A national public-works agency takes down concrete in buildings that are too weak or too contaminated for people to work in.
Its regional depots need tracked remote demolition robots, each with a concrete crusher, bought under a framework tender.

1. We will buy 150 machines a year, at no more than €90,000 each with the crusher.
2. The machine must drive through a clear opening 850 mm wide and weigh no more than 1,350 kg with its crusher.
3. It must set itself up in a corridor 1.8 m wide and bring its arm forward under 1.8 m of headroom.
4. The crusher's tips must reach 3.5 m from the slewing axis and 3.6 m above the floor.
5. The crusher must open to 300 mm, press with 220 kN at its tips and cut 16 mm reinforcing bars.
6. The jaws must hold 60 kg at 2.5 m in any direction, within 75% of the tipping load (ISO 10567).
7. The arm must carry tools of up to 200 kg, load included. Crews change tools on site; our breakers have half-inch ISO 16028 couplings.
8. Supply is a 400 V, 32 A site socket (IEC 60309). Motor power is 15 kW.
9. It works in concrete dust, slurry and spray at up to 40 °C, and climbs 20° ramps.
10. The 2.4 GHz radio console is a separate lot. The machine needs its own emergency stop, and must stay stopped until someone resets it by hand.
11. It must hang from one crane hook within 5° of level.
12. Depots must be able to buy hydraulic and electrical spares from more than one supplier.
13. The maker builds welded construction machinery. No tool for a single part may cost more than €15,000, and two fitters assemble each machine.

## Design

## The load that sizes everything

The worst case is the arm stretched as far as it goes over the side. I estimate the three links at 50, 85 and 60 kg, the crusher at 140 kg and the load at 60 kg. About the arm's foot they make 850 kg m, or 8.3 kN m. With empty jaws the centre of mass of the 1,190 kg machine then lies about 680 mm from the slewing axis. Tracks that pass an 850 mm opening end at 425 mm, so they can't hold it alone.

## Layout, tried at the limits

| Choice | Loses | Wins |
|---|---|---|
| Stance | Tail weight: 1,190 × (0.68 − 0.425) / (0.6 + 0.425) ≈ 300 kg, so 1,490 kg in all | Four folding legs, feet 776 mm from the middle |
| Arm | Two equal links for 3.5 m: 1,285 mm each; upright, their joint stands at 1,843 mm | Links of 815, 1,210 and 760 mm; first upright, second level: 1,560 mm |
| Crusher | 200 bar direct: two 133 mm cylinders | Two 80 mm cylinders at 640 bar, from a 3.2:1 booster |
| Motor | 160 frame: power unit about 800 mm long, 707 mm free | Lengthened 132 frame: 715 mm, set 4° askew so that the pump passes the cabinet |
| Turret base | Weldment: walls, arm lugs and two dozen pads to place and weld | One iron casting |

The price settles two more points. The crusher has no turning motor: the work turns it against a friction ring (2.2 kN × 0.18 × 0.10 m = 40 N m). Nothing measures the load either, so the operator must know the limits. That alone won't prevent a fall: the machine needs a load limiter that stops arm, slew and legs before the machine tips or a leg cylinder passes 250 bar, and then lets them move only so as to ease the load. Its sensors and limits have to be worked out, and it adds to the price.

## What each axis needs and gets

| Axis | Needs, kN m | Has, kN m |
|---|---|---|
| Arm 1 | 8.3 | 94 kN × 0.149 m = 14.0, fully forward |
| Arm 2 | 650 kg m = 6.4 | 77 kN × 0.109 m = 8.4, at its worst end |
| Arm 3 | 290 kg m = 2.8 | 77 kN × 0.087 m = 6.7, at its worst end |
| Tool tilt | 115 kg m = 1.1 | 2.25 |
| Slew, leaning 10° | 10.3 × sin 10° = 1.8 | 2.0; peak 2.5 |
| Leg, lifting half the machine | 5.8 kN × 0.626 m = 3.6 | 59 kN × 0.090 m = 5.3 |
| Track, each, on 20° with rolling drag | 2.6 kN × 0.137 m = 0.36 | 0.6 |
| Jaw, each | 220 kN × 0.267 m = 59 | 322 kN × 0.211 m = 68, nearly shut |

Load-holding valves lock the arm and leg cylinders. With 60 kg stretched out over one corner, that leg holds about 9.1 kN × 0.626 m = 5.7 kN m. This takes some 270 bar, and 330 with the legs fully down, where 9.9 kN × 0.516 m act against a lever of 66 mm. The cylinder is rated for 250, so 60 kg at full reach over a corner is ruled out. The arm's foot turns in two bronze bushes, at about 100 kN / (2 × 35 × 40) = 36 MPa. The arm's moment loads the slewing ring's inner screws with up to 4 × 10.3 / (16 × 0.36) = 7.2 kN each, which M12 carries easily, as even class 8.8 is tightened to about 40 kN.

The leg cylinders' stroke of 177 mm lets the legs go 22° below the point where the feet touch the floor. The machine is then lifted by 222 mm, but the feet draw in to 666 mm from the middle. A stroke of 162 mm would stop the legs at 10°, with the feet at 737 mm and a lift of 106 mm. With feet just down, 60 kg, which is 75% of 80, can go out to an estimated 2.9 m. The machine with empty jaws then has 1,190 × 0.776 − 80 × (2.9 − 0.776) = 753 kg m about the slewing axis. At 2.5 m the crusher hangs 0.4 m further in, which leaves 753 − 140 × 0.4 = 697 kg m. With the shorter stroke the jaws could thus hold 0.75 × (1,190 × 0.737 − 697) / (2.5 − 0.737) = 77 kg there. Over a corner, 60 kg would then load one leg with about 7.6 kN × 0.587 m / 0.080 m = 56 kN, or 235 bar. That is only 6% under its rating, on estimated masses, so the sum must be repeated with weighed ones and the cylinder's bore enlarged if need be.

The pump gives 18 cm³ × 2,900 rpm = 52 l/min. At 150 bar that is 13 kW of oil power; above it the flow is cut back.

## Arm boxes and crusher plates

Arm 1 is closed from tube to tube, because slewing twists it. In arm 2, the cylinder lugs are welded to the side plates as well as to the 5 mm belly, so that the sides take the cylinders' thrust.

In a throat bite a jaw pin carries 586 kN. Each body plate is 12 mm with an 8 mm doubler: 293 kN / (45 × 20) = 325 MPa. That calls for wear steel, which yields at 1,100 MPa. The pin itself fares worse: it bends with up to 293 kN × 29 mm / (0.098 × 45³ mm³) = 950 MPa, and 42CrMo4 of this size is sure to yield only at 650.

## Materials and processes for 150 a year

| Pieces | Material | Process, and what it asks |
|---|---|---|
| Hull, track frames, brackets, legs, arms | S355 | Laser-cut, bent, welded; main pivot seats bored after welding |
| Turret base | Ductile iron | Sand-cast; 1.5° draft, 6 mm root fillets, raised pads to mill |
| Jaws, crusher body plates, sprockets | Wear steel 450 HB | Laser- or flame-cut; crusher parts welded warm |
| Pivot pins | 42CrMo4 | Turned, hardened, ground |
| Arm and leg bushes | Phosphor bronze | Turned |
| Crusher bushes, slew pinion | 16MnCr5 | Turned (pinion also hobbed), case-hardened |
| Blades | Tool steel O1 | Milled, hardened, edge ground |
| Rollers, axles | C45 | Turned |
| Tank, cabinet, panels | S235 | Laser-cut, bent |
| Hood, side covers | ASA | Thermoformed; draft and round edges |

The €15,000 limit rules out an injection mould for a hood 700 mm wide and 1.1 m long.

## Bought parts

The main ones are the cylinders, wheel drives, rubber tracks, slewing rings, motor, pump, valves, booster, rotary unions, cooler, switchgear and radio receiver. Flanges, ports and couplings follow IEC, SAE and ISO sizes.

## Oil and current across the moving joints

A four-way rotary union with a slip ring feeds the chassis. Two wrapped hose bundles leave the turret low, rising at 30°, and loop to arm 2. A two-way swivel inside the crusher's ring keeps its hoses from winding up.

The mains inlet points down, so the plug slews inside the folded legs. An eye bolt takes the cable's pull. A two-channel relay cuts the contactor and valves, and resets only by its own button.

## Assembly and service

1. Weld, bore and paint the structures, then press in the bushes.
2. Fit the union and lower valves from below, then tracks and legs.
3. Bolt down ring, base and slew motor. Add cylinder 1, valves, cabinet, power unit and tank.
4. Pin on the arm. Fit the rear panel with its cooler and mains inlet, run hoses and cables, then close the covers and hook on the crusher.

The lower valves come out on their hatch. The crusher hooks over one pair of trunnions, swings up and is held by a 25 mm pin with a spring clip.

## Check against the brief

| Target | Verdict |
|---|---|
| €90,000; tooling limit | Not costed: quotes for parts and tools must settle both before we bid. Served by the friction ring, cut plate, one casting and thermoformed covers |
| 150 a year; two fitters | To be tested on the first batch |
| 850 mm opening | Met: 771 mm |
| 1,350 kg | Estimated 1,190 kg against a design budget of 1,125; to be weighed |
| 1.8 m corridor | Met: 1.60 m while the legs swing out |
| 1.8 m headroom | Met: 1,560 mm, or about 1,780 mm once fully lowered legs have raised the machine |
| 3.5 m reach | Met: 514 + 815 cos 48.5° + 1,210 + 760 + 850 = 3,874 mm |
| 3.6 m height | Met: about 4.1 m |
| 300 mm opening | Met: about 358 mm |
| 220 kN at the tips | Met by calculation for force: 254 kN nearly shut; the pins must be made stronger to bear it |
| 16 mm bars | To be tested; about 680 kN at the blade's far end |
| 60 kg at 2.5 m | **Missed with legs fully down**: about 2.3 m, as the feet draw in by 110 mm. With feet just down, an estimated 2.9 m; to be tested. The leg cylinders need a shorter stroke, so that the feet stay wide enough for 2.5 m. By calculation 162 mm will do against tipping, and narrowly for the leg cylinders, but whether a lift of 106 mm is enough to level the machine on rubble has to be tried |
| 200 kg tools | Met for torque, not yet for strength at arm 2's lugs; the stance limits them far out |
| Tool change, couplings | Met: hook, one pin, ISO 16028; each breaker needs an adapter like the crusher's |
| 400 V, 32 A, 15 kW | Met in running: the motor draws 28 A, the 24 V supply about 1 A. Starting current to be tested |
| Dust, spray, 40 °C | To be tested; the sealed cabinet warms by 55 W / 3.7 W/K = 15 K, so to at least 55 °C; whether the soft starter may carry 28 A at that heat has to be checked |
| 20° ramp | Met for pull; stability to be tested with the arm folded, as the slew drive can't turn it stretched out there |
| Radio, stop, reset | Provided; to be tested |
| One-hook lift | Estimated within 2°; to be tested |
| Second sources | **Missed for the controller board**, which is our own: two board makers must get its drawings and software and sell it to the depots, which costs us that trade. To be confirmed for the motor, as few makers offer 15 kW in this length, for the jaw cylinders, which are fed through their rods, and for valve blocks, booster and rotary unions, whose fit differs between makers |

Five weak spots remain. A single leg's cylinder can be overloaded, as worked out above. At full reach the jaws may hold only about 28 kg, and with the legs fully down even empty jaws tip the machine beyond about 3.7 m. The sharp corner at arm 2's lugs is estimated at 346 MPa in steel that yields at 355. The jaw plate beside its upper window may see 1,000 MPa in a throat bite. The same bite can bend the jaw pins for good, and the corner pins, at up to 630 MPa, have no margin: the crusher's pins must be thicker or of stronger steel, to stay under yield / 1.5. Both welds and jaws need strain gauges on the first machine. Before that, the corner must be rounded and its plates thickened to stay under 355 / 1.5 = 237 MPa, and the window made smaller to stay under 1,100 / 1.5 = 733 MPa. How far has to be worked out, also against fatigue, which cracks welds and cut edges well below yield, and the added weight counted into the stance.

## Not yet safe from tipping or a broken arm

The model that follows has none of these changes yet. All that concern legs, arm, crusher and load hold up its release; the board's second maker doesn't, but must be found before depots order spares.

design.py (build123d, millimetres) builds the pieces and their assembly, and ends with product, the parts list, where each made piece names the folder of its shop programs. Its other words: bodies: what moves as one, the first standing still; joins: how the copies of a body hold; joints: a tree, each at 0 in the pose drawn; stops: copies that meet at the end of a range; loops: pins that close a linkage; couples: gears, screws, belts and cables; followers: pushed along until they touch; cables: drawn only; order: each copy with the way it comes from, and how far; show: about six seconds of the product at work; yearly: how many are made in a year; spec: the ratings, loads, sizes and flows of such a product; drives: what moves each axis; tools: tool points with their payload. Part 1 of 6:

FILE: design.py
"""Tracked remote demolition robot with a three-part arm and a twin-cylinder concrete crusher."""
import math
from collections import defaultdict, namedtuple
from contextlib import contextmanager
from functools import cache

from build123d import *


# Outlines run anticlockwise: (x, y) is a corner, (x, y, r) a rounded corner, (x, y, r, EYE) an arc about that centre.
# A HALF outline is the right half of a symmetric one.
EYE = "eye"

# ---- Pose
SLEW_ANGLE = 16
ARM1_ANGLE, ARM2_ANGLE, ARM3_ANGLE = 128.5, 42.5, -52  # above the forward horizontal
HOLDER_ANGLE = 45  # from arm 3
ROTATOR_ANGLE = 33
LEG_RANGE, JAW_RANGE = (-22, 88), (-13, 25)
ARM1_RANGE, ARM2_RANGE, ARM3_RANGE, TILT_RANGE = (-80, 20), (-57, 63), (-15, 105), (-78, 76)

# ---- Screws: ISO metric coarse, M20 and M22 fine. Those without a lock nut are set with medium thread locker.
PITCH = {3: 0.5, 4: 0.7, 5: 0.8, 6: 1, 8: 1.25, 10: 1.5, 12: 1.75, 16: 2, 20: 1.5, 22: 1.5}
CLEAR = {3: 3.4, 4: 4.5, 5: 5.5, 6: 6.6, 8: 9, 10: 11, 12: 13.5, 16: 17.5}
HEX_HEAD = {6: (10, 4), 8: (13, 5.3), 10: (16, 6.4), 12: (18, 7.5), 16: (24, 10)}  # ISO 4017: across flats, height
CAP_HEAD = {3: 5.5, 4: 7, 5: 8.5, 6: 10, 8: 13, 10: 16, 12: 18, 16: 24}  # ISO 4762
BUTTON_HEAD = {5: (9.5, 2.75), 6: (10.5, 3.3), 8: (14, 4.4)}  # ISO 7380
SUNK_HEAD = 2.24  # ISO 10642, times the diameter
NUT = {5: (8, 4.7), 6: (10, 5.2), 8: (13, 6.8), 10: (16, 8.4), 16: (24, 14.8)}  # ISO 4032: across flats, height
DOWEL, DOWEL_SEAT = (16, 40), 15.96  # ISO 8734, hardened; its press seat is reamed S7
SEALING_RING = (20, 26, 1.5)  # DIN 7603
LARGE_WASHER = (6.4, 18, 1.6)  # ISO 7093 M6
SHIM_RIM, SHIM_PLAY = 5, 0.15  # DIN 988 rings, picked at assembly, take up what a weldment's width strays
SAE_PILOT, SAE_BOLTS = 82.55, 106.4  # SAE J744 A, two-bolt flange

# ---- Eye bolt DIN 580
EYE_BOLT_D = 16  # thread, major diameter
EYE_BOLT_PITCH = 2  # thread pitch
EYE_BOLT_L = 27  # thread length below the collar
EYE_BOLT_COLLAR = 35  # collar diameter
EYE_BOLT_E = 12  # collar height
EYE_BOLT_OUTER = 63  # ring, outer diameter
EYE_BOLT_INNER = 35  # ring, inner diameter
EYE_BOLT_H = 62  # from the seat to the ring's top

# ---- Pivots, by pin diameter
SMALL_PIN, LARGE_PIN = 30, 40
Pivot = namedtuple("Pivot", "seat tube bush boss screw screw_l flange")
PIVOT = {SMALL_PIN: Pivot(38, 56, 30, 10, 10, 20, 6), LARGE_PIN: Pivot(50, 70, 35, 12, 12, 25, 8)}  # bushes
RUN_FIT, PRESS_FIT, WELD_GAP, LEAD_IN = 0.1, 0.06, 0.4, 0.5
THRUST_T = 2.5  # flange of a bush
CONE_DROP, CONE_L, PIN_SHORT = 3, 14, 2  # tapered ends of an expanding pin
SLEEVE_L, SLEEVE_RIM, SLEEVE_SLIT, SLEEVE_GRIP = 12, 4, 3, 0.03
SLEEVE_DRAW = 1  # left under a sleeve's flange, so that the cone can be drawn tight
PIN_THREAD = 24
NIPPLE, NIPPLE_THREAD, GREASE_WAY, GREASE_OUTLET = 6, 8, 5, 4  # DIN 71412 A

# ---- Cylinders: bore, tube, rod, barrel from its pin, pin, widths of both eyes, place and side of the holding valve, side of the nipples
Ram = namedtuple("Ram", "bore tube rod length pin base_w head_w valve_at valve_side nipple")
RAMS = {
    "Leg": Ram(55, 63, 32, 305, SMALL_PIN, 63, 57, 75, 0, 90),
    "Arm 1": Ram(80, 92, 40, 494, LARGE_PIN, 125, 95, 150, -40, 90),  # at 250 bar it lifts 14 kN m at full reach, where the load asks 8.3
    "Arm 2": Ram(70, 82, 40, 555, LARGE_PIN, 95, 87, 430, -45, -80),
    "Arm 3": Ram(70, 82, 40, 545, LARGE_PIN, 87, 83, 230, -90, -90),
    "Tilt": Ram(63, 73, 35, 425, SMALL_PIN, 83, 105, 385, -90, 90),
}
RAM_EYE = {SMALL_PIN: 27, LARGE_PIN: 34}
RAM_BASE, RAM_GLAND, RAM_PIPE, RAM_HOSE_D = 45, 35, 12, 12
RAM_VALVE = (50, 16, 36)  # long, proud of the tube, wide
LEG_PIPE_D, LEG_PIPE_SPREAD, LEG_PIPE_NUT, LEG_STRAP = 9, 9, (15, 18), (160, 172)

# ---- Hull
HULL_HALF, HULL_END, HULL_FLOOR, DECK_Z = 180, 693, 105, 278
HULL_T, HULL_BEND, BELLY_T, HULL_END_T = 8, 18, 4, 8
DECK_HOLE = 220
NECK_HALF, NECK_Z, NECK_T = 62, (130, 276), 60  # leaves room to undo the legs' inner screws
NECK_HOSE_Z, NECK_HOSE_D, NECK_THREAD = 221, 40, 32
GROMMET_T, GROMMET_RIM = 2, 5
NECK_BOLTS = [(x, NECK_HOSE_Z + z) for x in (-30, 30) for z in (-33, 33)]
NECK_DOWELS = [(x, z) for x in (-46, 46) for z in (165, NECK_HOSE_Z)]  # they take a single leg's twist, 8 kN m, with 37 kN each
STUBS = [(-270, 192), (34, 192)]
STUB_D, STUB_SEAT, STUB_PLAY, STUB_THREAD = 62, 50, 0.6, 32
STUB_DRAW = 2  # it ends so far inside the track frame, whose welded width strays by 1
STUB_PAD, STUB_PAD_T = (-70, 70, -80, 58, 12), 12
KEEPER, KEEPER_T = (-33, 33, -20, 20, 4), 10  # clamps the track frame on its stub
HATCH, HATCH_LAP, HATCH_T, HATCH_Z = (-110, 110, -400, 90, 20), 26, 6, HULL_FLOOR - BELLY_T
HATCH_SCREWS = [(x, y) for x in (-123, 123) for y in range(-395, 86, 160)]
SERVICE, SERVICE_Y = (-110, 110, -95, 95, 20), (-555, 275)  # openings to the front leg hoses and to the wheel drives' ports
SERVICE_SCREWS = [(x, y) for x in (-85, 85) for y in (-108, 108)]
BELLY_DRAIN_D, BELLY_DRAINS = 12, [(x, y) for x in (-155, 155) for y in (-670, 670)]
DECK_SCREW = (-98, -205)
LOW_VALVE, LOW_VALVE_Y = (90, 190, 70), -260
LOW_VALVE_SCREWS = [(0, -70), (0, 70)]
UNION_D, UNION_Z, SPINDLE_D, SPINDLE_HEAD = 104, (111, 290), 56, (64, 50, 62)
UNION_FLANGE, UNION_BOLT_R, UNION_PILOT = (150, 12), 64, 100  # it hangs in the ring seat's bore, clear of the hatch

# ---- Tracks; outlines in (y, z)
WIDTH, TRACK_W = 771, 180
TRACK_X = (WIDTH - TRACK_W) / 2
TRACK_LINKS, CARCASS_T, TREAD_H, TREAD_W, TREAD_SLANT = 35, 18, 14, 30, 14
HORN_H, HORN_X, HORN_L, TRACK_WINDOW = 20, (12.5, 23), 28, (42, 24)
SPROCKET_R, IDLER_R, ROLLER_R = 128, 103, 45
TRACK_T = CARCASS_T + TREAD_H
SPROCKET_AT, IDLER_AT = (345, SPROCKET_R + TRACK_T), (-520, IDLER_R + TRACK_T)
ROLLERS = [(y, ROLLER_R + TRACK_T) for y in (-345, -115, 115)]
SPROCKET_TEETH, SPROCKET_T, TOOTH = 12, 20, (30, 12, 17)  # root, tip, height
FRAME_IN, FRAME_T = 46, 8
FRAME_SILL, FRAME_LOBE = 100, 22
FRAME_NOSE = [(-520, 228, 40), (-580, 195, 40), (-580, FRAME_SILL, 30)]
FRAME_TAIL = [(192, FRAME_SILL, 10), (192, 262, 10)]
FRAME_COVER = [(-312, 164, 6), (92, 164, 6), (92, 240, 6), (-312, 222, 6)]
FRAME_COVER_T, FRAME_COVER_SCREWS = 6, [(-197, 198), (-39, 202)]
FRAME_WINDOW = [(-175, 174, 8), (-60, 174, 8), (-60, 212, 8), (-175, 212, 8)]
ROOF_Y, ROOF_Z, ROOF_T = (-335, 180), 220, 5
BULKHEAD_Y, BULKHEAD_T = (-70, 170), 10
DRIVE_DOUBLER, DRIVE_DOUBLER_T = [(72, 128, 10), (230, 106, 40), (*SPROCKET_AT, 85, EYE), (192, 256, 100), (72, 248, 10)], 10
RAIL_Y, RAIL_W, RAIL_T, RAIL_PLAY = (-555, -405), 12, 10, 0.5
YOKE_T, YOKE_IN, YOKE_OUT, YOKE_Y = 30, 33, 45, (-25, 110, 132)
YOKE_HALF = [(YOKE_IN, YOKE_Y[1], 10), (YOKE_IN, YOKE_Y[0]), (YOKE_OUT, YOKE_Y[0]), (YOKE_OUT, YOKE_Y[2], 6)]
ADJUSTER_L, ADJUSTER_STUDS = BULKHEAD_Y[0] - IDLER_AT[0] - YOKE_Y[2], (22, 30)  # M16, into the yoke and through the bulkhead
ADJUSTER_VALVE_RISE = 48  # its grease valve looks out of the frame's window
BALL_BORE, BALL_SPLIT, BALL_PRESS = 20, 28.6, 0.02  # sealed bearings in N7 seats
ROLLER_BALL, IDLER_BALL = (42, 16), (47, 20.6)  # outside and width of 3004-2RS and 3204-2RS
BALL_SUNK, SHAFT_SEAL, SHAFT_SEAL_SEAT = 8, (30, 52, 7), 7.5  # a DIN 3760 AS seal, packed with grease, lies outboard of each
AXLE_D, AXLE_THREAD, WHEEL_BORE = 26, 20, 36
WHEEL_GAP = 2  # beside a roller or an idler
ROLLER_HALF, ROLLER_WAIST = FRAME_IN - WHEEL_GAP, (24, 25)  # radius, half length
IDLER_HALF, IDLER_HUB_R = YOKE_IN - WHEEL_GAP, 35
DRIVE_PILOT, DRIVE_MOTOR, DRIVE_FLANGE, DRIVE_BOLT_R = 100, (96, 136), (170, 16), 68
HUB_D, HUB_END, HUB_FLANGE, HUB_BOLT_R, DRIVE_SCREWS = 134, 56, (184, 17), 80, 6

# ---- Leg brackets, in (x, z); legs about their pivots
LEG_PLANE, LEG_PIVOT, LEG_RAM_PIN, GUARD_HINGE = 805, (150, 172), (130, 278), (68, 336)
BRACKET_IN, BRACKET_T = 32, 12
BRACKET_HALF = [(62, 144, 6), (67, 114, 6), (128, 114, 30), (*LEG_PIVOT, 42, EYE), (160, 226, 20), (166, 302, 22),
                (107, 318, 15), (*GUARD_HINGE, 16, EYE), (24, 318, 10)]
BRACKET_WINDOW_HALF = [(47, 172, 10), (47, 274, 16)]
BRACKET_WEB_T, BRACKET_WEB_BEND, BRACKET_FLOOR, BRACKET_ROOF, BRACKET_PITCH = 8, 18, 156, 284, 45  # webs, by their top faces
BRACKET_COVER_HALF = [(60, 150, 8), (60, 275, 30), (25, 300, 30)]
BRACKET_COVER_T, BRACKET_COVER_SCREWS = 4, [(-45, 160), (45, 160), (0, 288)]
LEG_IN, LEG_T, LEG_TAPER, LEG_EYE, LEG_ROD_PIN = 66, 6, 3.5, 40, (448, -92)
LEG_TUBE_L, LEG_BOSS_L, LEG_ROOT_HALF, LEG_TIP_HALF = 114, 16, 76, 45
CREASE_AT, CREASE_L, BACK_ANGLE, BACK_T, BACK_SUNK = (213, 56), 400, -24, 4, 0.6
SHOULDER_ANGLE, SHOULDER_BEND, SHOULDER_W, SHOULDER_RUN_OUT = 45, 14, 22, (21.5, 43.5)
TOE_ANGLE, TOE_T = -58, 6
TOE_EYE, TOE_EYE_T, TOE_EYE_HOLE = [(28, 0), (67, 0), (52, 13, 15, EYE)], 8, 10
LEG_HEEL_X, LEG_THROAT = 496, (478, -140, 12)
LEG_NECK = [(186, 32, 25), (80, 24, 150)]
LEG_BELLY_AT, LEG_BELLY_ANGLE, LEG_BELLY_L, LEG_BELLY_T = (75, -54), -11.5, 400, 5
FOOT_X, FOOT_FLAT, FOOT_TIP, FOOT_RISE, FOOT_T, FOOT_BEND, FOOT_CORNER = (486, 626), 58, 64, 30, 8, 18, 42
GUARD_X, GUARD_IN, GUARD_TOP, GUARD_CHAMFER, GUARD_SKIRT, GUARD_T, GUARD_BEND = (-20, 385), 72, 60, 30, 22, 3, 4
GUARD_JOURNAL, GUARD_STUD_HEAD = 20, 30
GUARD_STOP_Y, GUARD_STOP_T = 28, 4  # a plate on the guard's tail lands on the bracket before the guard can fall over

# ---- Slew drive
SEAT_R, SEAT_TOP = 194, 296  # seat and rings stay 9 mm or more from the tracks
SEAT_T, SEAT_STEP_R, SEAT_HOLD_D, SEAT_HOLD_R = 20, 150, 8, 128  # faced outside the step after welding, held down through four holes
RING_BALL_R, RING_OUT_R, RING_IN_TOP, RING_OUT_Z = 196, 232, 340, (316, 346)
RING_IN_BOLT_R, RING_OUT_BOLT_R, RING_BOLTS = 180, 216, 16
REGISTER_R, REGISTER_W, REGISTER_H, CAST_STOCK = RING_OUT_R + 0.05, 8, 2.5, 4  # a lip under the turret base centres the ring on the pinion
MODULE, RING_TEETH, PINION_TEETH, BACKLASH = 4, 80, 17, 0.3
PINION_Z, PINION_W, SPLINE = 308, 34, (6, 26, 32, 6)  # ISO 14: number, minor and major diameter, width
PINION_ANGLE, PINION_FIT = 60, 0.04
PINION_WASHER = (42, 3)

# ---- Turret base
BASE_HALF = [(258, -472, 25), (345, -370, 30), (345, 552, 30), (268, 628, 30)]
BASE_ROOM_HALF = [(248, -448, 20), (316, -366, 20), (316, -296, 20), (324, -270, 20), (324, 549, 20), (261, 611, 20)]
BASE_Z, FLOOR_Z, PAD_Z, RIM_Z, PARAPET_Z, DRAFT = 349, 365, 388, 465, 503, 1.5
PARAPET_END, PAD_D, BASE_HOLE, CAST_FILLET, SILL_Y, SILL_Z = -306, 30, 88, 6, (-452, -434), 420
SPOT_FACE, DRAIN_D, DRAINS = 22, 8, [(x, y) for x in (-240, 240) for y in (-230, 160, 340)]
GATE, GATE_FLAT = (64, 18), 344.3  # the gate is milled off to a flat
RIM_RAMP, TAIL_Y, TAIL_RISE = (-283, 440), 380, 6.5  # the rim climbs to the rear, and the tail lifts at an angle
ARM_FOOT, RAM1_BASE = (514, 503), (265, 467)  # forward of the slew axis, height; the arm's heel swings 15 mm over the tracks
LUG_EYE = 55
LUG_RIB = [(215, 436, 30), (-40, 386, 200), (-225, 380, 15), (-245, BASE_Z)]  # takes the arm's moment across the slewing ring
LUG = [(468, BASE_Z), (472, 385, 30), (*ARM_FOOT, LUG_EYE, EYE), (370, 440, 50), (*RAM1_BASE, 45, EYE), *LUG_RIB]
LUG_X, LUG_FACE, LUG_RUN_OUT, LUG_PIN_L = (57.5, 90), 63, 11, 178
LUG_FACINGS = [(370, 594, 465), (195, 370, 428)]  # from, to, lowest height
LAMP_AT, LAMP_WINDOW, LAMP_BODY, LAMP_Y = (176, 408), (88, 82, 28), (72, 74, 26), (-463, -420)
CORNER_WINDOW, CORNER_WINDOW_Z = (104, 60, 10), 402
BUMPER, BUMPER_Z = [(100, -462), (100, -478, 6), (260, -478, 28), (350, -373, 8), (336, -362), (252, -460)], [(350, 370), (440, 460)]
MOTOR_AT, MOTOR_SKEW = (-117, 160), 4  # middle of its flange; set askew, the pump passes between the cabinet and cylinder 1
# The motor is of the makers' increased-output series, which have 15 kW on two poles in a lengthened 132 frame
MOTOR_FEET, MOTOR_HEIGHT, MOTOR_L = (216, 178, 89), 132, 435  # IEC 60072 132M B35, long housing
MOTOR_FLANGE, MOTOR_BOLTS, MOTOR_PILOT, MOTOR_SHAFT = 300, 265, 230, 38  # IEC FF265
MOTOR_FLANGE_T, MOTOR_FLANGE_HOLE, MOTOR_FOOT_T, MOTOR_FOOT_HOLE = 14, 14.5, 18, 12
BELL_L, BELL_FLANGE_T, PUMP_L, PUMP_HALF, PUMP_SHAFT = 130, 18, 150, 42, 19.05
BUFFER_D, BUFFER_H, BUFFER_SPAN, MOTOR_RAIL = 40, 30, 296, (336, 50, 8)
FORK_SCREWS, FORK_HALF, FORK_T, FORK_PLAY = [(-30, -68), (30, -68)], 55, 8, 0.5
FORK_SLEEVE, FORK_FLANGE, FORK_FLOAT, FORK_LIFT, FORK_RIM = 14, (28, 3), 3, 0.3, 20
CURB, CURB_Z, UNION_SEAL_T = (-66, 66, -60, 60), 384, 6  # a curb and a seal keep grit and water from the slew gear
VALVE_AT, VALVE, VALVE_SCREWS = (225, -225), (90, 240, 82), [(-25, -108), (25, 108)]
OUTLET_AT, OUTLET_RISE, OUTLET_PITCH = (115, -332, 415), 30, 38  # the arm's hoses leave low and rising, which widens their loops
OUTLET_SIDE, OUTLET_BACK = 97, -291  # faces of the main valve's outlet block
COOLER_AT, COOLER = (139, 642), (230, 45, 260)  # its middle on the rear panel, above the cast wall
COOLER_SCREWS, COOLER_THREAD = [(x, z) for x in (-106, 106) for z in (-100, 100)], 14
FAN_D, FAN_L = 200, 50
GREASER_AT, GREASER_SCREWS = (70, 380), [(0, -52), (0, 52)]
JUNCTION_AT, JUNCTION_SCREWS, JUNCTION_PITCH = (0, -135), [(0, -33), (0, 33)], 18
LAMP_SCREW_Y = -402

# ---- Tank and cabinet
TANK_X, TANK_Y, TANK_TOP, TANK_T, TANK_LID_T = (146, 314), (30, 460), 760, 3, 8
TANK_SCREWS = [(x, y) for x in (170, 290) for y in (12, 478)]
TANK_PORT, SIGHT_AT, TANK_DRAINS = (200, 468), (90, 705), [(60, 580), (110, 580)]  # leak oil of the union, and of the pump
SUCTION_D, SUCTION_T, SUCTION_BEND, SUCTION_LEG, SUCTION_Y = 32, 2, 64, 64, -44
SOCKET_D, SOCKET_H, FITTING_THREAD = 32, 8, 12
FILTER_AT, FILTER_HOLE, FILTER_SCREWS = (230, 380), 72, [(0, -52), (0, 52)]
BREATHER_AT, LEVEL_AT = (265, 250), (190, 250)
SUMP_AT, SUMP_HOLE = (270, 250), 40  # drain plug, reached from below through the base
MANHOLE_AT, MANHOLE_D, MANHOLE_COVER, MANHOLE_BOLT_R, GASKET_T, GASKET_GAP = (230, 118), 110, (150, 5), 65, 2, 1.6
SHEET_BEND, FLOOR_T = 4, 4
CABINET_X, CABINET_Y, CABINET_TOP, CABINET_T = (-304, -150), (-330, -90), 672, 3
CABINET_SCREWS = [(-285, -74), (-134, -320), (-134, -100)]
CABINET_REST = (-270, -300)
DOOR_T, DOOR_LAP, DOOR_SCREW_X, DOOR_SCREW_Z = 2, 32, -284, (440, 624)
GEAR_T, GEAR_Z = 8, (398, 666)  # the gear plate shuts a window in the back wall, and leads the switchgear's heat out through it
GEAR_X = CABINET_X[1] - CABINET_T - GEAR_T
SINK_AT, SINK_L, SINK_BASE, SINK_SEAM = (-221, 575), 160, 10, 4.5
FIN_COUNT, FIN_PITCH, FIN_H, FIN_ROOT, FIN_TIP = 17, 11, 30, 3, 2
SINK_W = (FIN_COUNT - 1) * FIN_PITCH + FIN_ROOT
SINK_SCREWS = [(k * FIN_PITCH, z) for k in (-5.5, 5.5) for z in (-45, 45)]
GLANDS = [(-255, 430), (-232, 482), (-203, 430)]  # mains, motor, harness
SEAL_T, SEAL_W = 3, 12
Gland = namedtuple("Gland", "cable thread flats height nut")
LARGE_GLAND, SMALL_GLAND = 32, 16
GLAND = {LARGE_GLAND: Gland(18, 11, 36, 35, 41), SMALL_GLAND: Gland(5, 9, 19, 23, 22)}
RADIO_AT, RADIO, RADIO_PAD_T, RADIO_GLAND = (-255, -226), (46, 110, 40), 6, (-184, -263)  # outside the steel, under the plastic hood
CABINET_EARTH, FLOOR_EARTH, BASE_EARTH, TAIL_EARTH = (-250, 502), (-140, -75), (-140, 40), (100, 460)
EARTH_BAR_AT, EARTH_BAR, EARTH_PITCH, EARTH_GLAND_X = (-145, 725), (15, 45, 3), 15, -100  # in the mains box
EARTH_WAYS = {name: (0, k * EARTH_PITCH) for k, name in enumerate(("inlet", "mains cable", "strap"), -1)}
TERMINAL_T, TERMINAL_L, TERMINAL_RISE = 1, 26.5, 3.8  # crimp ring terminal M6
# Switchgear on the gear plate: y, z, width, height, depth
SWITCHGEAR = {"Soft starter": (-140, 575, 55, 110, 110), "Power supply": (-200, 575, 50, 110, 105),
              "Contactor": (-292, 590, 45, 70, 90), "Motor breaker": (-292, 464, 45, 93, 76), "Safety relay": (-244, 590, 22.5, 100, 115)}
BOARD_AT, BOARD, BOARD_T, BOARD_HOLES = (-183, 450), (110, 80), 1.6, [(x, y) for x in (-50, 50) for y in (-35, 35)]
BOARD_SOCKETS = [((-44, 0), 90), ((-31, 29), 0), ((44, 19), -90), ((44, -20), -90), ((-44, -24), 90)]  # harness, starter, radio, contactor, signals
SOCKET_PEG, PEG_SPREAD = 5.82, 8.36  # Micro-Fit 3.0 headers
STANDOFF_H = 10

# ---- Covers
PANEL_T, PANEL_X, PANEL_FRONT, PANEL_REAR = 3, 332, -465, 620
FRONT_GUARD = [(135, -340), (135, PANEL_FRONT), (256, PANEL_FRONT), (PANEL_X, -375), (PANEL_X, -185)]
REAR_PANEL = [(PANEL_X, 440), (PANEL_X, 550), (262, PANEL_REAR), (-262, PANEL_REAR), (-PANEL_X, 550), (-PANEL_X, 440)]
GUARD_FEET = [(232, PANEL_FRONT + PANEL_T, 90), (PANEL_X - PANEL_T, -356, 180)]  # root and inward direction
REAR_FEET = [(PANEL_X - PANEL_T, 520, 180), (-PANEL_X + PANEL_T, 520, 0), (12, PANEL_REAR - PANEL_T, -90)]
FOOT_TAB, FOOT_TAB_HOLE = (28, 30, 4), 14
GUARD_WINDOW_AT, GUARD_WINDOW = (-342, 523), (44, 24, 4)
VENT, VENT_X, VENT_Z = (190, 10), -140, range(530, 690, 22)  # behind the motor
GRILLE, GRILLE_PITCH, GRILLE_COUNT = (92, 12), (98, 16), (2, 15)  # behind the cooler, as open as its fan
MAINS_BOX_AT, MAINS_BOX, MAINS_BOX_T = (-125, 738), (250, 80, 85), 3  # shuts in the terminals on the rear panel
MAINS_BOX_SCREWS = [(x, y) for x in (-118, 118) for y in (-33, 33)]
MAINS_AT, ISOLATOR_AT = ((x, MAINS_BOX_AT[1]) for x in (-55, -200))
BEACON_Z, STOP_Z, RESET_Z, UNIT_HOLE, UNIT_DEPTH = 756, 696, 646, 22.3, 39  # on the rear corners, in IEC 60947-5-1 holes
CORNER_UNITS = [("Beacon", 1, BEACON_Z), ("Stop button", 1, STOP_Z), ("Reset button", 1, RESET_Z), ("Beacon", -1, BEACON_Z), ("Horn", -1, STOP_Z)]
ISOLATOR_SCREWS = [(-24, -24), (24, 24)]
INLET_HOLE, INLET_SCREWS = 56, [(x, y) for x in (-30, 30) for y in (-30, 30)]  # IEC 60309, 32 A
INLET_D, INLET_OUT, INLET_SHROUD = 64, 50, (38, 90)  # it points down, so that the connector slews inside the folded legs
ANCHOR_AT, ANCHOR_THREAD = (12, 440), 30.5  # an eye bolt in the tail takes the trailing cable's pull, by a mesh grip
HOOD_Z, HOOD_REAR_Z, HOOD_T, HOOD_DRAFT = 642, 790, 4, 3
HOOD_HALF = [(256, PANEL_FRONT, 75), (350, -354, 75), (350, 552, 75), (270, 632, 75)]
HOOD_CROWN, HOOD_CROWN_R, HOOD_SHOULDER = (400, 888), 2150, 50
HOOD_SLOT_HALF, HOOD_SLOT_EDGE, HOOD_TOP = 131, 14, 886
HOOD_SLOT = [(HOOD_SLOT_HALF, -600, 60), (HOOD_SLOT_HALF, 275, 60)]
HOOD_ARCH = [(-356, HOOD_Z, 60), (-215, 700, 500), (30, 755, 1500), (400, HOOD_REAR_Z, 1500)]
HOOD_TAB, HOOD_TAB_X, HOOD_TAB_Y = (36, 30, 6), (-170, 170), -385
SIDE_COVER = [(-283, 467, 14), (548, 511, 14), (548, 787, 14), (400, 787, 1500), (30, 752, 1500), (-215, 697, 500), (-358, 638, 14)]
SIDE_RECESS = [(-205, 528, 20), (510, 562, 20), (510, 752, 20), (60, 720, 1200), (-258, 642, 20)]
TRIM_GAP = 0.1  # under trimmed edges
SIDE_DEPTH, SIDE_T, SIDE_DRAFT, SIDE_EDGE = 16, 3, 12, 5
SIDE_SCREWS_FRONT, SIDE_SCREWS_REAR = [(-198, 560), (-222, 622)], [(485, 590), (485, 722)]

# ---- Arms: x along each from its pivot, y toward its back
WEB_T, WEB_BEND = 5, 10
ARM1_L, ARM1_IN, ARM1_T = 815, 48, 8
RAM2_BASE, RAM1_HEAD = (-95, -84), (720, 100)
ARM1_SIDE = [(*RAM2_BASE, 40, EYE), (70, -42, 120), (ARM1_L, 0, 50, EYE), (*RAM1_HEAD, 40, EYE), (540, 78, 200), (120, 80, 300), (0, 0, 55, EYE)]
ARM1_FRONT_Y, ARM1_NOTCH, ARM1_VENT = -36, (595, 725, 72), (6, 35)  # the notch's bottom, mouth and width; the vent's size and place
ARM1_BACK, ARM1_THROAT, THROAT_ANGLE, THROAT_SEAM = [(500, 69), (110, 69)], (612, 2), 45, 207  # knees of the webs that shut the box
FOOT_TUBE_L, ARM_TUBE_L = 120, 112
ARM2_L, ARM2_IN, ARM2_T = 1210, 59, 6
RAM2_HEAD, RAM3_BASE = (248, -58), (420, -70)
ARM2_BELLY, ARM2_LUG_T = (78, 1130, 25), 15
ARM2_LUG_IN = ARM2_IN - ARM2_LUG_T  # the lugs lie against the sides, whose lower edges run on past their long toes
ARM2_LUG = [(90, ARM2_BELLY[2]), (*RAM2_HEAD, 38, EYE), (*RAM3_BASE, 38, EYE), (600, ARM2_BELLY[2])]
ARM2_SIDE = [(0, 0, 55, EYE), (400, 19, 400), (800, 19, 600), (ARM2_L, 0, 50, EYE), (1005, 118, 300), (300, 168, 400), (70, 150, 80)]
ARM2_BACK = [(1130, 72), (1000, 112), (300, 162), (110, 140), (82, 31.5)]
LIFT_AT, LIFT_T, LIFT_FOOT, LIFT_RISE, LIFT_R, LIFT_HOLE = 22, 15, 10, 42, 40, 40  # lifting eye, ahead of the back's crest
ARM3_L, ARM3_IN, ARM3_T = 760, 42, 8
RAM3_HEAD, RAM4_BASE, LINK_PIVOT = (178, -126), (32, 130), (655, 15)
ARM3_SIDE = [(0, 0, 48, EYE), (*RAM3_HEAD, 38, EYE), (262, -50, 70), (640, -32, 300), (ARM3_L, 0, 37, EYE), (670, 58, 100),
             (125, 60, 60), (*RAM4_BASE, 34, EYE)]
ARM3_BACK, ARM3_BELLY, ARM3_BELLY_ANGLE = (20, 670, 47), (45, 725, -54), 2.5
LINK_TUBE_L = 100
LINK_L, LINK_IN, LINK_T, RAM4_HEAD = 250, 53, 15, (152, 60)
SIDE_LINK = [(0, 0, 32, EYE), (140, 22, 130), (LINK_L, 0, 32, EYE), (*RAM4_HEAD, 34, EYE)]
PUSH_L, PUSH_W, PUSH_DEPTH, PUSH_WAIST, PUSH_BEVEL = 155, 60, 44, 32, 4
PUSH_WEB = [(0, -PUSH_DEPTH / 2), (PUSH_L / 2, -PUSH_WAIST / 2, 400), (PUSH_L, -PUSH_DEPTH / 2),
            (PUSH_L, PUSH_DEPTH / 2), (PUSH_L / 2, PUSH_WAIST / 2, 400), (0, PUSH_DEPTH / 2)]
HOLDER_L, HOLDER_EYE, TRUNNION_D, TRUNNION_PLAY = 180, 33, 50, 0.6
COLLAR_D, COLLAR_L, COLLAR_LEAD = 64, 11.5, (5, 9.5)  # its cone leads the adapter onto the middle of the holder
LOCK_D, LOCK_TUBE_D, LOCK_HEAD, LOCK_TAIL, LOCK_SHIM_T, CLIP_WIRE = 25, 42, (38, 8), 19, 3, 4
CLIP_AT = LOCK_SHIM_T + 2 * SHIM_PLAY + CLIP_WIRE / 2
CLAMP, BUNDLE_D = (30, 64, 18.5), 34  # half shell; a hose of 20 and two of 12 need 32.8, four of 12 need 29
CLAMP_BORES, CLAMP_H = (CLAMP[2], 3 * CLAMP[2]), 4 * CLAMP[2]
CLAMP_PLATE = [(x * CLAMP[0] / 2, y * CLAMP[1] / 2, 3) for x, y in ((1, -1), (1, 1), (-1, 1), (-1, -1))]
ARM1_CLAMP, ARM2_CLAMP, ARM2_CLAMP_ANGLE, CLAMP_PLATE_T = (495, 34), (140, 95), -10, 4
CLAMP_GUARD_X, CLAMP_GUARD_BACK, CLAMP_GUARD_FLANGE, CLAMP_GUARD_BEND = (-80, 100), 48, 76, 8
MANIFOLD, MANIFOLD_CORNER, MANIFOLD_BORE, MANIFOLD_SCREWS = (60, 76, 70), 3, 14, [(-20, 0), (20, 0)]
MANIFOLDS = [(690, 78), (1010, 68)]
WAY_Y, WAY_Z, PORT, PORT_THREAD, PORT_HEX = 21, (18, 52), 22, 16, 27  # ports ISO 9974-1, M22 x 1.5
MANIFOLD_WAYS = [(s * WAY_Y, z) for s in (-1, 1) for z in WAY_Z]
MANIFOLD_GUARD, MANIFOLD_GUARD_T = (-45, 135, -38, 38, 12), 4
HoseEnd = namedtuple("HoseEnd", "nut ferrule length")
HOSE_END = {6: HoseEnd(17, 18, 48), 12: HoseEnd(27, 29, 68)}  # by bore
COUPLER_D, COUPLER_L, FERRULE_D, FERRULE_L, TOOL_HOSE_D, HOSE_SEAT = 38, 100, 29, 85, 22, 42  # ISO 16028, half inch
COUPLERS = [(248, 17, -150, -33), (520, 158, 160, -16)]  # beside arm 3: x, y, z, angle

# ---- Adapter: x forward, y up from the underside of its plate
ADAPTER_ANGLE, ADAPTER_HOOK = 32, (-40, 145)
ADAPTER_IN, CHEEK_T, ADAPTER_T = 80, 20, 12
ADAPTER_CHEEK = [(-112, ADAPTER_T), (158, ADAPTER_T), (170, 74, 10), (108, 92, 10), (72, 119.7, 20), (-2, 119.7), (-2, 196, 10), (-70, 210, 35),
                 (-108, 130, 60)]
ADAPTER_HALF = [(76, -124, 8), (76, -162, 4), (152, -162, 10), (152, 128, 10)]
ADAPTER_EYE_D, ADAPTER_EYE, EAR_STOP = 12, (131, -135), (32, 32, 4)  # the stop's diameter, height and bevel
ROTATOR_R, ROTATOR_BALL_R, ROTATOR_BORE, ROTATOR_H, ROTATOR_STEP = 120, 84, 70, 30, 3
ROTATOR_IN_BOLT_R, ROTATOR_OUT_BOLT_R, ROTATOR_OUT_ANGLES = 58, 107, (14, 64, 116, 166, 194, 244, 296, 346)
FRICTION_R, FRICTION_T, FRICTION_PINS, FRICTION_PIN = (85, 118), 2.5, [(0, -102), (0, 102)], (10, 18)
DISC, DISC_FITTED, DISC_COUNT = (20, 10.2, 1.1), 1.3, 4  # DIN 2093 A 20, free height 1.55: a stack presses with 1.1 kN
DISC_POCKET = (DISC[0] + 0.5, DISC_COUNT * DISC_FITTED + FRICTION_T - ROTATOR_STEP)
SWIVEL_D, SWIVEL_FLATS, SWIVEL_Z, SWIVEL_STEM, SWIVEL_PLAY = 66, 58, (-50, 60), 40, 1  # feeds the crusher through the rotator
SWIVEL_PORT_Z, SWIVEL_PORT_ANGLE, SWIVEL_FOOT_T, SWIVEL_SCREWS = 44, 30, 10, [(-42, 0), (42, 0)]

# ---- Crusher: x across, y up
CRUSHER_DROP, FLANGE_R, FLANGE_T = 50, 119, 15
BODY_IN, BODY_T = 74, 12
CRANK_Y, CRANK_ANGLE, CRANK_BEND = (-140, -274), 16, 48  # the body plates close in on the jaws
BODY_TOP = CRUSHER_DROP - ROTATOR_STEP - ROTATOR_H - FLANGE_T
CORNER_PIN, JAW_PIN, JAW_LUG = (218, -30), (45, -372), (285, -418)
CORNER_PIN_D, LUG_PIN_D, JAW_PIN_D, CORNER_SEAT_D, JAW_SEAT_D, LUG_SEAT_D = 50, 40, 45, 56, 53, 48
JAW_OUTLET, LUG_OUTLET = 60, 90  # a pin's grease outlet lies square to its load, where bending is nil
LUG_PRESS = 0.04  # H7/r6
BODY_HALF = [(68, -428, 45), (136, -352, 300), (206, -240, 500), (252, -110, 300), (*CORNER_PIN, 52, EYE), (150, BODY_TOP, 80)]
BODY_NOTCH, DOUBLER_NOTCH = (0, -413, 60), (0, -403, 40)
RATING_PLATE, RATING_PLATE_T = (-37, 37, -59, -15, 2), 1
BODY_WINDOW_HALF = [(82, -212, 50), (82, -92, 20)]  # just passes the booster
BODY_COVER_HALF = [(48, -332, 60), (118, -268, 150), (158, -186, 200), (183, -88, 25), (105, -60, 150)]
BODY_COVER_T = 2
BODY_COVER_SCREWS = [(0, -74), (0, -320)] + [(s * x, y) for s in (-1, 1) for x, y in ((104, -74), (165, -109), (138, -202), (68, -298))]
DOUBLER_T = 8
CORNER_DOUBLER = [(103, -38, 16, EYE), (178, -52, 25), (213, -116, 17, EYE), (*CORNER_PIN, 37, EYE), (172, -16, 30)]
CORNER_SLOTS = [[(104, -38, 5, EYE), (164, -32, 7, EYE)], [(213, -110, 5, EYE), (215, -85, 11, EYE)]]
JAW_DOUBLER_HALF = [(*JAW_PIN, 41, EYE), (114, -312, 16, EYE), (50, -336, 90)]
JAW_DOUBLER_SLOT = [(88, -337, 9, EYE), (112, -314, 5, EYE)]
WALL_X, WALL_T, WALL_FOOT, WALL_HOSE = 120, 8, -320, (-52, 36)
CORNER_BOSS, CORNER_TAIL, CORNER_BUSH_L, JAW_BOSS_D = (66, 24), 26, 50, 76
CAP_D, CAP_T, CORNER_PROUD = 54, 9, 4
LUG_LOCK, LUG_NOTCH = (CAP_D / 2, 0), 11  # a screw's head in a notch keeps the lug pin from turning
CAP_PROFILE = [(CAP_D / 2, 0), (CAP_D / 2, CAP_T - 4), (CAP_D / 2 - 10, CAP_T), (0, CAP_T)]
HEAD_FLATS, HEAD_WELL, PIN_COLLAR = 46, (16, 11), (70, 4)  # a collar holds a jaw pin by its flats; the nipple lies sunk in the head
JAW_T, JAW_STEP = 46, 3
JAW = [(*JAW_PIN, 40, EYE), (12, -418), (12, -465, 3), (57, -467, 20), (98, -494, 60), (117, -540, 80), (112, -591, 2), (69, -638, 3),
       (103, -656, 40), (160, -647, 130), (220, -612, 200), (276, -553, 250), (314, -480, 200), (*JAW_LUG, 38, EYE), (245, -392, 20),
       (185, -393, 250), (112, -366, 100)]
JAW_WINDOWS = [[(102, -395, 7), (92, -430, 7), (124, -456, 60), (150, -501, 16), (238, -444, 7), (228, -425, 24), (172, -419, 200)],
               [(253, -459, 7), (161, -514, 12), (156, -548, 60), (170, -586, 25), (196, -598, 18), (232, -565, 80), (255, -515, 100)]]
JAW_RIB = [(178, -619, 13, EYE), (218, -609, 200), (273, -551, 250), (311, -479, 200), (*JAW_LUG, 35, EYE), (261, -516, 100), (237, -568, 80),
           (204, -601, 20)]
JAW_TIP = [(77, -635, 2), (92, -645, 2), (129, -608, 2), (114, -594, 2)]
JAW_PAD = [(*JAW_PIN, JAW_BOSS_D / 2, EYE), (14, -418), (14, -463, 3), (56, -464, 12), (72, -450, 12)]
JAW_PAD_T, JAW_PAD_STOCK, JAW_THRUST_T = 11, 1, 4  # boss and pad are faced on the welded jaw, from its blade seat
BLADE = [(9, -465), (41, -465, 2), (41, -420, 7), (9, -420)]
BLADE_POCKET = (0, BLADE[2][0], -485, BLADE[2][1], 6.5)
BLADE_T, BLADE_GAP, BLADE_EDGE, BLADE_SCREW = 9, 0.3, 78, (27, -446)
JAW_RAM = Ram(80, 96, 45, 252, CORNER_SEAT_D, 80, 144, 0, 0, 0)
JAW_FORK_R, JAW_FORK_L, JAW_FORK_SLOT, JAW_RAM_BASE, JAW_RAM_GLAND, JAW_RAM_EYE = 34, 54, 48, 56, 18, 36
SHIELD_D, SHIELD_T, SHIELD_X, SHIELD_HOSE = 108, 4, (-198, 30), 32
SHIELD_SLOT, SHIELD_HUB, SHIELD_SCREW_ANGLE = 2 * JAW_RAM_EYE + 1, (SHIELD_D - 2 * SHIELD_T - 0.4, 30), 30
BOOSTER, BOOSTER_Y, BOOSTER_SCREWS = (130, 90, 70), -85, [(-28, -30), (28, -30)]

# ======== Geometry helpers
LOW = (Align.CENTER, Align.CENTER, Align.MIN)
HIGH = (Align.CENTER, Align.CENTER, Align.MAX)
CUT = Mode.SUBTRACT
ARM_VIEW = Plane((0, 0, 0), x_dir=(0, -1, 0), z_dir=(-1, 0, 0))  # x forward, y up


def polar(radius, angle, centre=(0, 0)):
    return centre[0] + radius * math.cos(math.radians(angle)), centre[1] + radius * math.sin(math.radians(angle))


def bearing(a, b):
    return math.degrees(math.atan2(b[1] - a[1], b[0] - a[0]))


def swung(point, angle, centre=(0, 0)):
    """A point of a link that stands at centre, turned by angle."""
    return polar(math.hypot(*point), bearing((0, 0), point) + angle, centre)


def bolt_circle(radius, count, first=0):
    return [polar(radius, first + 360 * k / count) for k in range(count)]


def tangent(point, centre, radius, side):
    """Where a line from the point touches a circle, that way round from the point."""
    return polar(radius, bearing(centre, point) + side * math.degrees(math.acos(radius / math.dist(centre, point))), centre)


def flipped(nodes):
    return [(-n[0], *n[1:]) for n in reversed(nodes)]


def whole(half):
    return half + flipped(half)


def box_outline(x0, x1, y0, y1, radius=0):
    return [(x0, y0, radius), (x1, y0, radius), (x1, y1, radius), (x0, y1, radius)]


def outline(nodes):
    """The face inside a chain of straight lines and tangent arcs."""
    runs, arcs = [], []
    for a, b in zip(nodes, nodes[1:] + nodes[:1]):
        ra, rb = (n[2] if EYE in n else 0 for n in (a, b))
        way = bearing(a, b) + math.degrees(math.asin((ra - rb) / math.dist(a[:2], b[:2])))
        runs.append(way)
    for node, before, after in zip(nodes, runs[-1:] + runs, runs):
        radius, turn = node[2] if len(node) > 2 else 0, (after - before + 180) % 360 - 180
        if EYE in node:
            centre, turn, side = node, turn % 360, 90
        else:
            side = math.copysign(90, turn)
            centre = polar(radius / math.cos(math.radians(turn / 2)), before + turn / 2 + side, node)
        arcs.append([polar(radius, before + turn * k - side, centre) for k in (0, 0.5, 1)])
    edges = []
    for arc, following, way in zip(arcs, arcs[1:] + arcs[:1], runs):
        assert abs((bearing(arc[2], following[0]) - way + 180) % 360 - 180) < 1, f"no room for the radius at {arc[1]}"
        if math.dist(arc[0], arc[2]) > 1e-6:
            edges.append(Edge.make_three_point_arc(*arc))
        edges.append(Edge.make_line(arc[2], following[0]))
    return Face(Wire(edges))


def inset(nodes, by, closed=True):
    """The same corners moved to the left of the way round, their radii kept concentric."""
    moved = []
    for k, node in enumerate(nodes):
        before, after = bearing(nodes[k - 1], node), bearing(node, nodes[(k + 1) % len(nodes)])
        if not closed:
            before, after = after if k == 0 else before, before if k == len(nodes) - 1 else after
        turn = (after - before + 180) % 360 - 180
        radius = node[2] - by * math.copysign(1, turn) if len(node) > 2 and node[2] else 0
        moved.append((*polar(by / math.cos(math.radians(turn / 2)), before + turn / 2 + 90, node), radius))
    return moved


Fold = namedtuple("Fold", "path thickness radius")  # sheet that lies to the left of its path and bends to the left


def folded(fold):
    """The section of a bent sheet."""
    face = [fold.path[0], *[(*p, fold.radius + fold.thickness) for p in fold.path[1:-1]], fold.path[-1]]
    return outline(face + inset(face, fold.thickness, closed=False)[::-1])


Bend = namedtuple("Bend", "start angle radius")  # start: on the line where the bend begins, y toward the flange


def k_factor(radius, thickness):
    return 0.38 if radius <= thickness else 0.43 if radius <= 3 * thickness else 0.5


def allowance(bend, thickness):
    return math.radians(abs(bend.angle)) * (bend.radius + k_factor(bend.radius, thickness) * thickness)


def bend_move(bend, thickness, share=1):
    """Takes the flat to where it lies after that share of the bend."""
    centre = thickness + bend.radius if bend.angle > 0 else -bend.radius
    return bend.start * Pos(0, 0, centre) * Rot(bend.angle * share, 0, 0) * Pos(0, -share * allowance(bend, thickness),
                                                                                -centre) * bend.start.inverse()


def bent(flat, thickness, bends):
    """Adds a flat blank as it comes off the press brake."""
    place = Location()
    for bend in bends:
        length = allowance(bend, thickness)
        extrude(place * (flat & bend.start * outline(box_outline(-2000, 2000, -2000, 0))), thickness)
        cuts = [ShapeList((bend.start.inverse() * flat).intersect(Edge.make_line((-2000, k * length), (2000, k * length)))).edges().sort_by(Axis.X)
                for k in (0, 0.5, 1)]
        for strip in zip(*cuts):
            loft([place * bend_move(bend, thickness, k) * bend.start * Face.extrude(cut, (0, 0, thickness)) for k, cut in zip((0, 0.5, 1), strip)])
        place, flat = place * bend_move(bend, thickness), flat & bend.start * outline(box_outline(-2000, 2000, length, 2000))
    extrude(place * flat, thickness)


def holes(diameter, points):
    """Round holes in the sketch that is open."""
    with Locations(*points):
        Circle(diameter / 2, mode=CUT)


def drilled(diameter, depth, *places):
    with Locations(*places):
        Cylinder(diameter / 2, depth, align=HIGH, mode=CUT)


def tap_drill(size):
    return round(size - PITCH[size], 2)


def tapped(size, depth, *places):
    """Blind threads, each with its deeper tap hole."""
    drilled(size, depth, *places)
    drilled(tap_drill(size), depth + 2 * PITCH[size], *places)


def countersunk(size, depth, *places):
    with Locations(*places):
        CounterSinkHole(CLEAR[size] / 2, SUNK_HEAD * size / 2, depth, 90)


def facing(point, way):
    """A place whose z axis points that way."""
    return Location(Plane(point, z_dir=way))


def block(x, y, z, mode=Mode.ADD):
    """A box between the given limits."""
    with Locations((sum(x) / 2, sum(y) / 2, sum(z) / 2)):
        Box(abs(x[1] - x[0]), abs(y[1] - y[0]), abs(z[1] - z[0]), mode=mode)


def rod(diameter, start, end, mode=Mode.ADD):
    """A cylinder between two points."""
    span = Vector(end) - Vector(start)
    with Locations(facing(start, span)):
        Cylinder(diameter / 2, span.length, align=LOW, mode=mode)


def turned(profile, mode=Mode.ADD, about=Axis.Z):
    """A body of revolution from its (radius, length) profile."""
    plane = Plane.XZ if about == Axis.Z else Plane.YX
    revolve(plane * outline(list(profile)), about, mode=mode)


def hexagon(flats, z0, z1, mode=Mode.ADD):
    extrude(Plane.XY.offset(z0) * outline(bolt_circle(flats / math.sqrt(3), 6)), z1 - z0, mode=mode)


def ring_profile(bore, outside, z0, z1, edge=LEAD_IN):
    """A ring whose four edges are chamfered."""
    a, b = bore / 2, outside / 2
    return [(a, z0 + edge), (a + edge, z0), (b - edge, z0), (b, z0 + edge), (b, z1 - edge), (b - edge, z1), (a + edge, z1), (a, z1 - edge)]


def about_middle(half):
    """A turned profile from its upper half."""
    return [(r, -z) for r, z in reversed(half)] + half


def gear_face(teeth, root, tip, thinner):
    """Involute teeth of 20 degrees, the first on +x."""
    pitch = MODULE * teeth / 2
    base = pitch * math.cos(math.radians(20))
    involute = lambda r: math.degrees(math.tan(math.acos(base / r)) - math.acos(base / r))
    half = lambda r: 90 / teeth - math.degrees(thinner / 2 / pitch) + involute(pitch) - involute(max(r, base))
    start, edges = max(root, base), []
    foot = half(root) * start / root
    radii = [start + (tip - start) * k for k in (0, 0.1, 0.3, 0.6, 1)]
    for k in range(teeth):
        at = 360 * k / teeth
        for side in (-1, 1):
            flank = [polar(r, at + side * half(r)) for r in radii]
            if root < base:
                edges += [Edge.make_line(polar(root, at + side * foot), flank[0]), Edge.make_three_point_arc(*flank[:3]),
                          Edge.make_three_point_arc(*flank[2:])]
            else:
                edges.append(Edge.make_three_point_arc(flank[0], flank[3], flank[4]))
        edges.append(Edge.make_three_point_arc(*(polar(tip, at + side * half(tip)) for side in (-1, 0, 1))))
        edges.append(Edge.make_three_point_arc(polar(root, at + foot), polar(root, at + 180 / teeth), polar(root, at + 360 / teeth - foot)))
    return Face(Wire.combine(edges)[0])


# ======== Sizes that follow from the others
def link_angle(tilt):
    pin = polar(HOLDER_L, HOLDER_ANGLE + tilt, (ARM3_L, 0))
    span = math.dist(LINK_PIVOT, pin)
    return bearing(LINK_PIVOT, pin) + math.degrees(math.acos((LINK_L ** 2 + span ** 2 - PUSH_L ** 2) / (2 * LINK_L * span)))


def stroke(base, head, limits):
    """Closed and open length of a cylinder; head gives its rod's pin at an angle of the joint."""
    lengths = [math.dist(base, head(angle)) for angle in limits]
    return math.floor(min(lengths) * 2) / 2, math.ceil(max(lengths) * 2) / 2


JAW_ARM = (JAW_LUG[0] - JAW_PIN[0], JAW_LUG[1] - JAW_PIN[1])
STROKES = {
    "Leg": stroke(LEG_RAM_PIN, lambda a: swung(LEG_ROD_PIN, a, LEG_PIVOT), LEG_RANGE),
    "Arm 1": stroke(RAM1_BASE, lambda a: swung(RAM1_HEAD, ARM1_ANGLE + a, ARM_FOOT), ARM1_RANGE),
    "Arm 2": stroke(RAM2_BASE, lambda a: swung(RAM2_HEAD, ARM2_ANGLE - ARM1_ANGLE + a, (ARM1_L, 0)), ARM2_RANGE),
    "Arm 3": stroke(RAM3_BASE, lambda a: swung(RAM3_HEAD, ARM3_ANGLE - ARM2_ANGLE + a, (ARM2_L, 0)), ARM3_RANGE),
    "Tilt": stroke(RAM4_BASE, lambda a: swung(RAM4_HEAD, link_angle(a), LINK_PIVOT), TILT_RANGE),
    "Jaw": stroke(CORNER_PIN, lambda a: swung(JAW_ARM, a, JAW_PIN), JAW_RANGE),
}
FRAME_OUT, BRACKET_OUT, BODY_OUT = FRAME_IN + FRAME_T, BRACKET_IN + BRACKET_T, BODY_IN + BODY_T
ARM1_OUT, ARM2_OUT, ARM3_OUT, LINK_OUT, ADAPTER_OUT = ARM1_IN + ARM1_T, ARM2_IN + ARM2_T, ARM3_IN + ARM3_T, LINK_IN + LINK_T, ADAPTER_IN + CHEEK_T
SOLE = FOOT_T - LEG_PIVOT[1]
LEG_SIDE_AT = Pos(0, 0, LEG_IN) * Rot(0, LEG_TAPER, 0)
SHOULDER = Bend(Pos(*CREASE_AT) * Rot(0, 0, BACK_ANGLE), -SHOULDER_ANGLE, SHOULDER_BEND)
SHOULDER_EDGE = [(x, allowance(SHOULDER, LEG_T) + SHOULDER_W) for x in (6, CREASE_L - SHOULDER_RUN_OUT[1])]
TOE_KNEE = polar(CREASE_L, BACK_ANGLE, CREASE_AT)
TOE_END = polar((SOLE - TOE_KNEE[1]) / math.sin(math.radians(TOE_ANGLE)), TOE_ANGLE, TOE_KNEE)
BACK_EDGE = [tuple((LEG_SIDE_AT * bend_move(SHOULDER, LEG_T) * SHOULDER.start * Pos(*p, LEG_T)).position) for p in SHOULDER_EDGE]
TOE_EDGE = [tuple((LEG_SIDE_AT * Pos(*p, LEG_T)).position) for p in (TOE_KNEE, TOE_END)]
BACK_AT, TOE_AT = (Pos(*a[:2]) * Rot(0, 0, bearing(a, b)) for a, b in (BACK_EDGE, TOE_EDGE))
GUARD_TIP, GUARD_RISE = (GUARD_X[1], GUARD_TOP), ((Pos(*LEG_PIVOT) * BACK_AT).inverse() * Pos(*GUARD_HINGE)).position.Y
GUARD_ANGLE = bearing(*BACK_EDGE) - math.degrees(math.asin(GUARD_RISE / math.hypot(*GUARD_TIP))) - bearing((0, 0), GUARD_TIP)
GUARD_HEEL, EAR_R, EAR_FOOT = (GUARD_X[0] - GUARD_STOP_T, GUARD_STOP_Y), BRACKET_HALF[-2][2], BRACKET_HALF[-1][:2]
EAR_FLANK = bearing(GUARD_HINGE, EAR_FOOT) % 360 - math.degrees(math.acos(EAR_R / math.dist(GUARD_HINGE, EAR_FOOT)))
GUARD_OPEN = round(EAR_FLANK + math.degrees(math.acos(EAR_R / math.hypot(*GUARD_HEEL))) - bearing((0, 0), GUARD_HEEL) - GUARD_ANGLE, 1)
PINION_AT = polar(MODULE * (RING_TEETH - PINION_TEETH) / 2, PINION_ANGLE)
SLEW_SCREWS = [polar(SAE_BOLTS / 2, PINION_ANGLE + a, PINION_AT) for a in (-90, 90)]
MESH_NIPPLE = polar(59, PINION_ANGLE + 66, PINION_AT)  # over the ring's teeth
OUTLET_TOE, *OUTLET_PORTS, OUTLET_CREST = (polar(k * OUTLET_PITCH, 90 - OUTLET_RISE, OUTLET_AT[1:]) for k in (-0.5, 0, 1, 1.5))  # in (y, z)
MANHOLE_BOLTS = bolt_circle(MANHOLE_BOLT_R, 6)
SEAT_HOLDS = bolt_circle(SEAT_HOLD_R, 4, 45)
UNION_SCREWS = bolt_circle(UNION_BOLT_R, 4, 45)
MAINS_ENTRIES = [(size, Pos(x - MAINS_BOX_AT[0], 0, MAINS_BOX[2])) for size, x in ((LARGE_GLAND, ISOLATOR_AT[0]), (SMALL_GLAND, EARTH_GLAND_X))]
RING_IN_BOLTS, RING_OUT_BOLTS = (bolt_circle(r, RING_BOLTS, 180 / RING_BOLTS) for r in (RING_IN_BOLT_R, RING_OUT_BOLT_R))
DRIVE_BOLTS, HUB_BOLTS = bolt_circle(DRIVE_BOLT_R, DRIVE_SCREWS), bolt_circle(HUB_BOLT_R, DRIVE_SCREWS)
MOTOR_Z = PAD_Z + BUFFER_H + MOTOR_RAIL[2] + MOTOR_HEIGHT
RAIL_STATIONS = [MOTOR_FEET[2], MOTOR_FEET[2] + MOTOR_FEET[1]]  # behind the motor's flange
BUFFERS = [swung((s * BUFFER_SPAN / 2, y), MOTOR_SKEW, MOTOR_AT) for y in RAIL_STATIONS for s in (-1, 1)]
MOTOR_SCREWS, PUMP_SCREWS = bolt_circle(MOTOR_BOLTS / 2, 4, 45), bolt_circle(SAE_BOLTS / 2, 2)
ROTATOR_IN_BOLTS = bolt_circle(ROTATOR_IN_BOLT_R, 6, 30)
ROTATOR_OUT_BOLTS = [polar(ROTATOR_OUT_BOLT_R, a) for a in ROTATOR_OUT_ANGLES]
ADAPTER_LOCK = polar(HOLDER_L / 2, -ADAPTER_ANGLE, ADAPTER_HOOK)
JAW_WEB_HALF = JAW_T / 2 - JAW_STEP
JAW_HUB_HALF = JAW_WEB_HALF + JAW_PAD_T
SWIVEL_FOOT = BOOSTER_Y + BOOSTER[1] / 2 - CRUSHER_DROP
BODY_BENDS = [Bend(Pos(0, y) * Rot(0, 0, 180), s * CRANK_ANGLE, CRANK_BEND) for y, s in zip(CRANK_Y, (-1, 1))]
COVER_BENDS = [BODY_BENDS[0]._replace(radius=CRANK_BEND + BODY_T)]
COVER_GAIN = allowance(COVER_BENDS[0], BODY_COVER_T) - allowance(BODY_BENDS[0], BODY_T)
COVER_BENDS.append(Bend(BODY_BENDS[1].start * Pos(0, COVER_GAIN), CRANK_ANGLE, CRANK_BEND - BODY_COVER_T))
CLAMP_BEND = Bend(Pos(0, -CLAMP_GUARD_BACK) * Rot(0, 0, 180), -90, CLAMP_GUARD_BEND)


def on_body(x, y, level):
    """Where a place on the flat body plate lies after bending."""
    place = Location()
    for bend, start in zip(BODY_BENDS, CRANK_Y):
        place = place * bend_move(bend, BODY_T, int(y < start))
    return place * Pos(x, y, level)


JAW_IN = BODY_IN + on_body(*JAW_PIN, 0).position.Z
JAW_SHIM_T = round(JAW_IN - JAW_HUB_HALF - JAW_THRUST_T - SHIM_PLAY, 1)
CORNER_PIN_L, JAW_PIN_L = (2 * (half + BODY_T + DOUBLER_T) for half in (BODY_IN, JAW_IN))
CORNER_BOLT_Z = -(CORNER_PIN_L + CORNER_BOSS[1]) / 2


def shifted(points, by):
    return [(x + by[0], y + by[1], *rest) for x, y, *rest in points]


HATCH_UNIT_SCREWS = shifted(LOW_VALVE_SCREWS, (0, LOW_VALVE_Y))
FRONT_FEET = GUARD_FEET + [(-x, y, 180 - a) for x, y, a in GUARD_FEET]
LAMP_SCREWS = [(s * LAMP_AT[0], LAMP_SCREW_Y) for s in (-1, 1)]
# Tapped pads of the turret base: thread, height, places
PADS = [(8, PAD_Z, BUFFERS + TANK_SCREWS + CABINET_SCREWS + FORK_SCREWS + LAMP_SCREWS + shifted(VALVE_SCREWS, VALVE_AT)
         + shifted(GREASER_SCREWS, GREASER_AT) + shifted(JUNCTION_SCREWS, JUNCTION_AT)),
        (6, PAD_Z, [BASE_EARTH, TAIL_EARTH]),
        (8, PARAPET_Z, [polar(FOOT_TAB_HOLE, a, (x, y)) for x, y, a in FRONT_FEET + REAR_FEET])]
PAD_THREAD = 25

HULL_FOLD = Fold([(HULL_HALF, HULL_FLOOR), (HULL_HALF, DECK_Z), (-HULL_HALF, DECK_Z), (-HULL_HALF, HULL_FLOOR)], HULL_T, HULL_BEND)
FOOT_FOLD = Fold(flipped(FOOT_HALF := [(FOOT_FLAT, 0), polar(FOOT_TIP, FOOT_RISE, (FOOT_FLAT, 0))]) + FOOT_HALF, FOOT_T, FOOT_BEND)
LEG_TUBE_R, ARM_TUBE_R = (PIVOT[pin].tube / 2 for pin in (SMALL_PIN, LARGE_PIN))
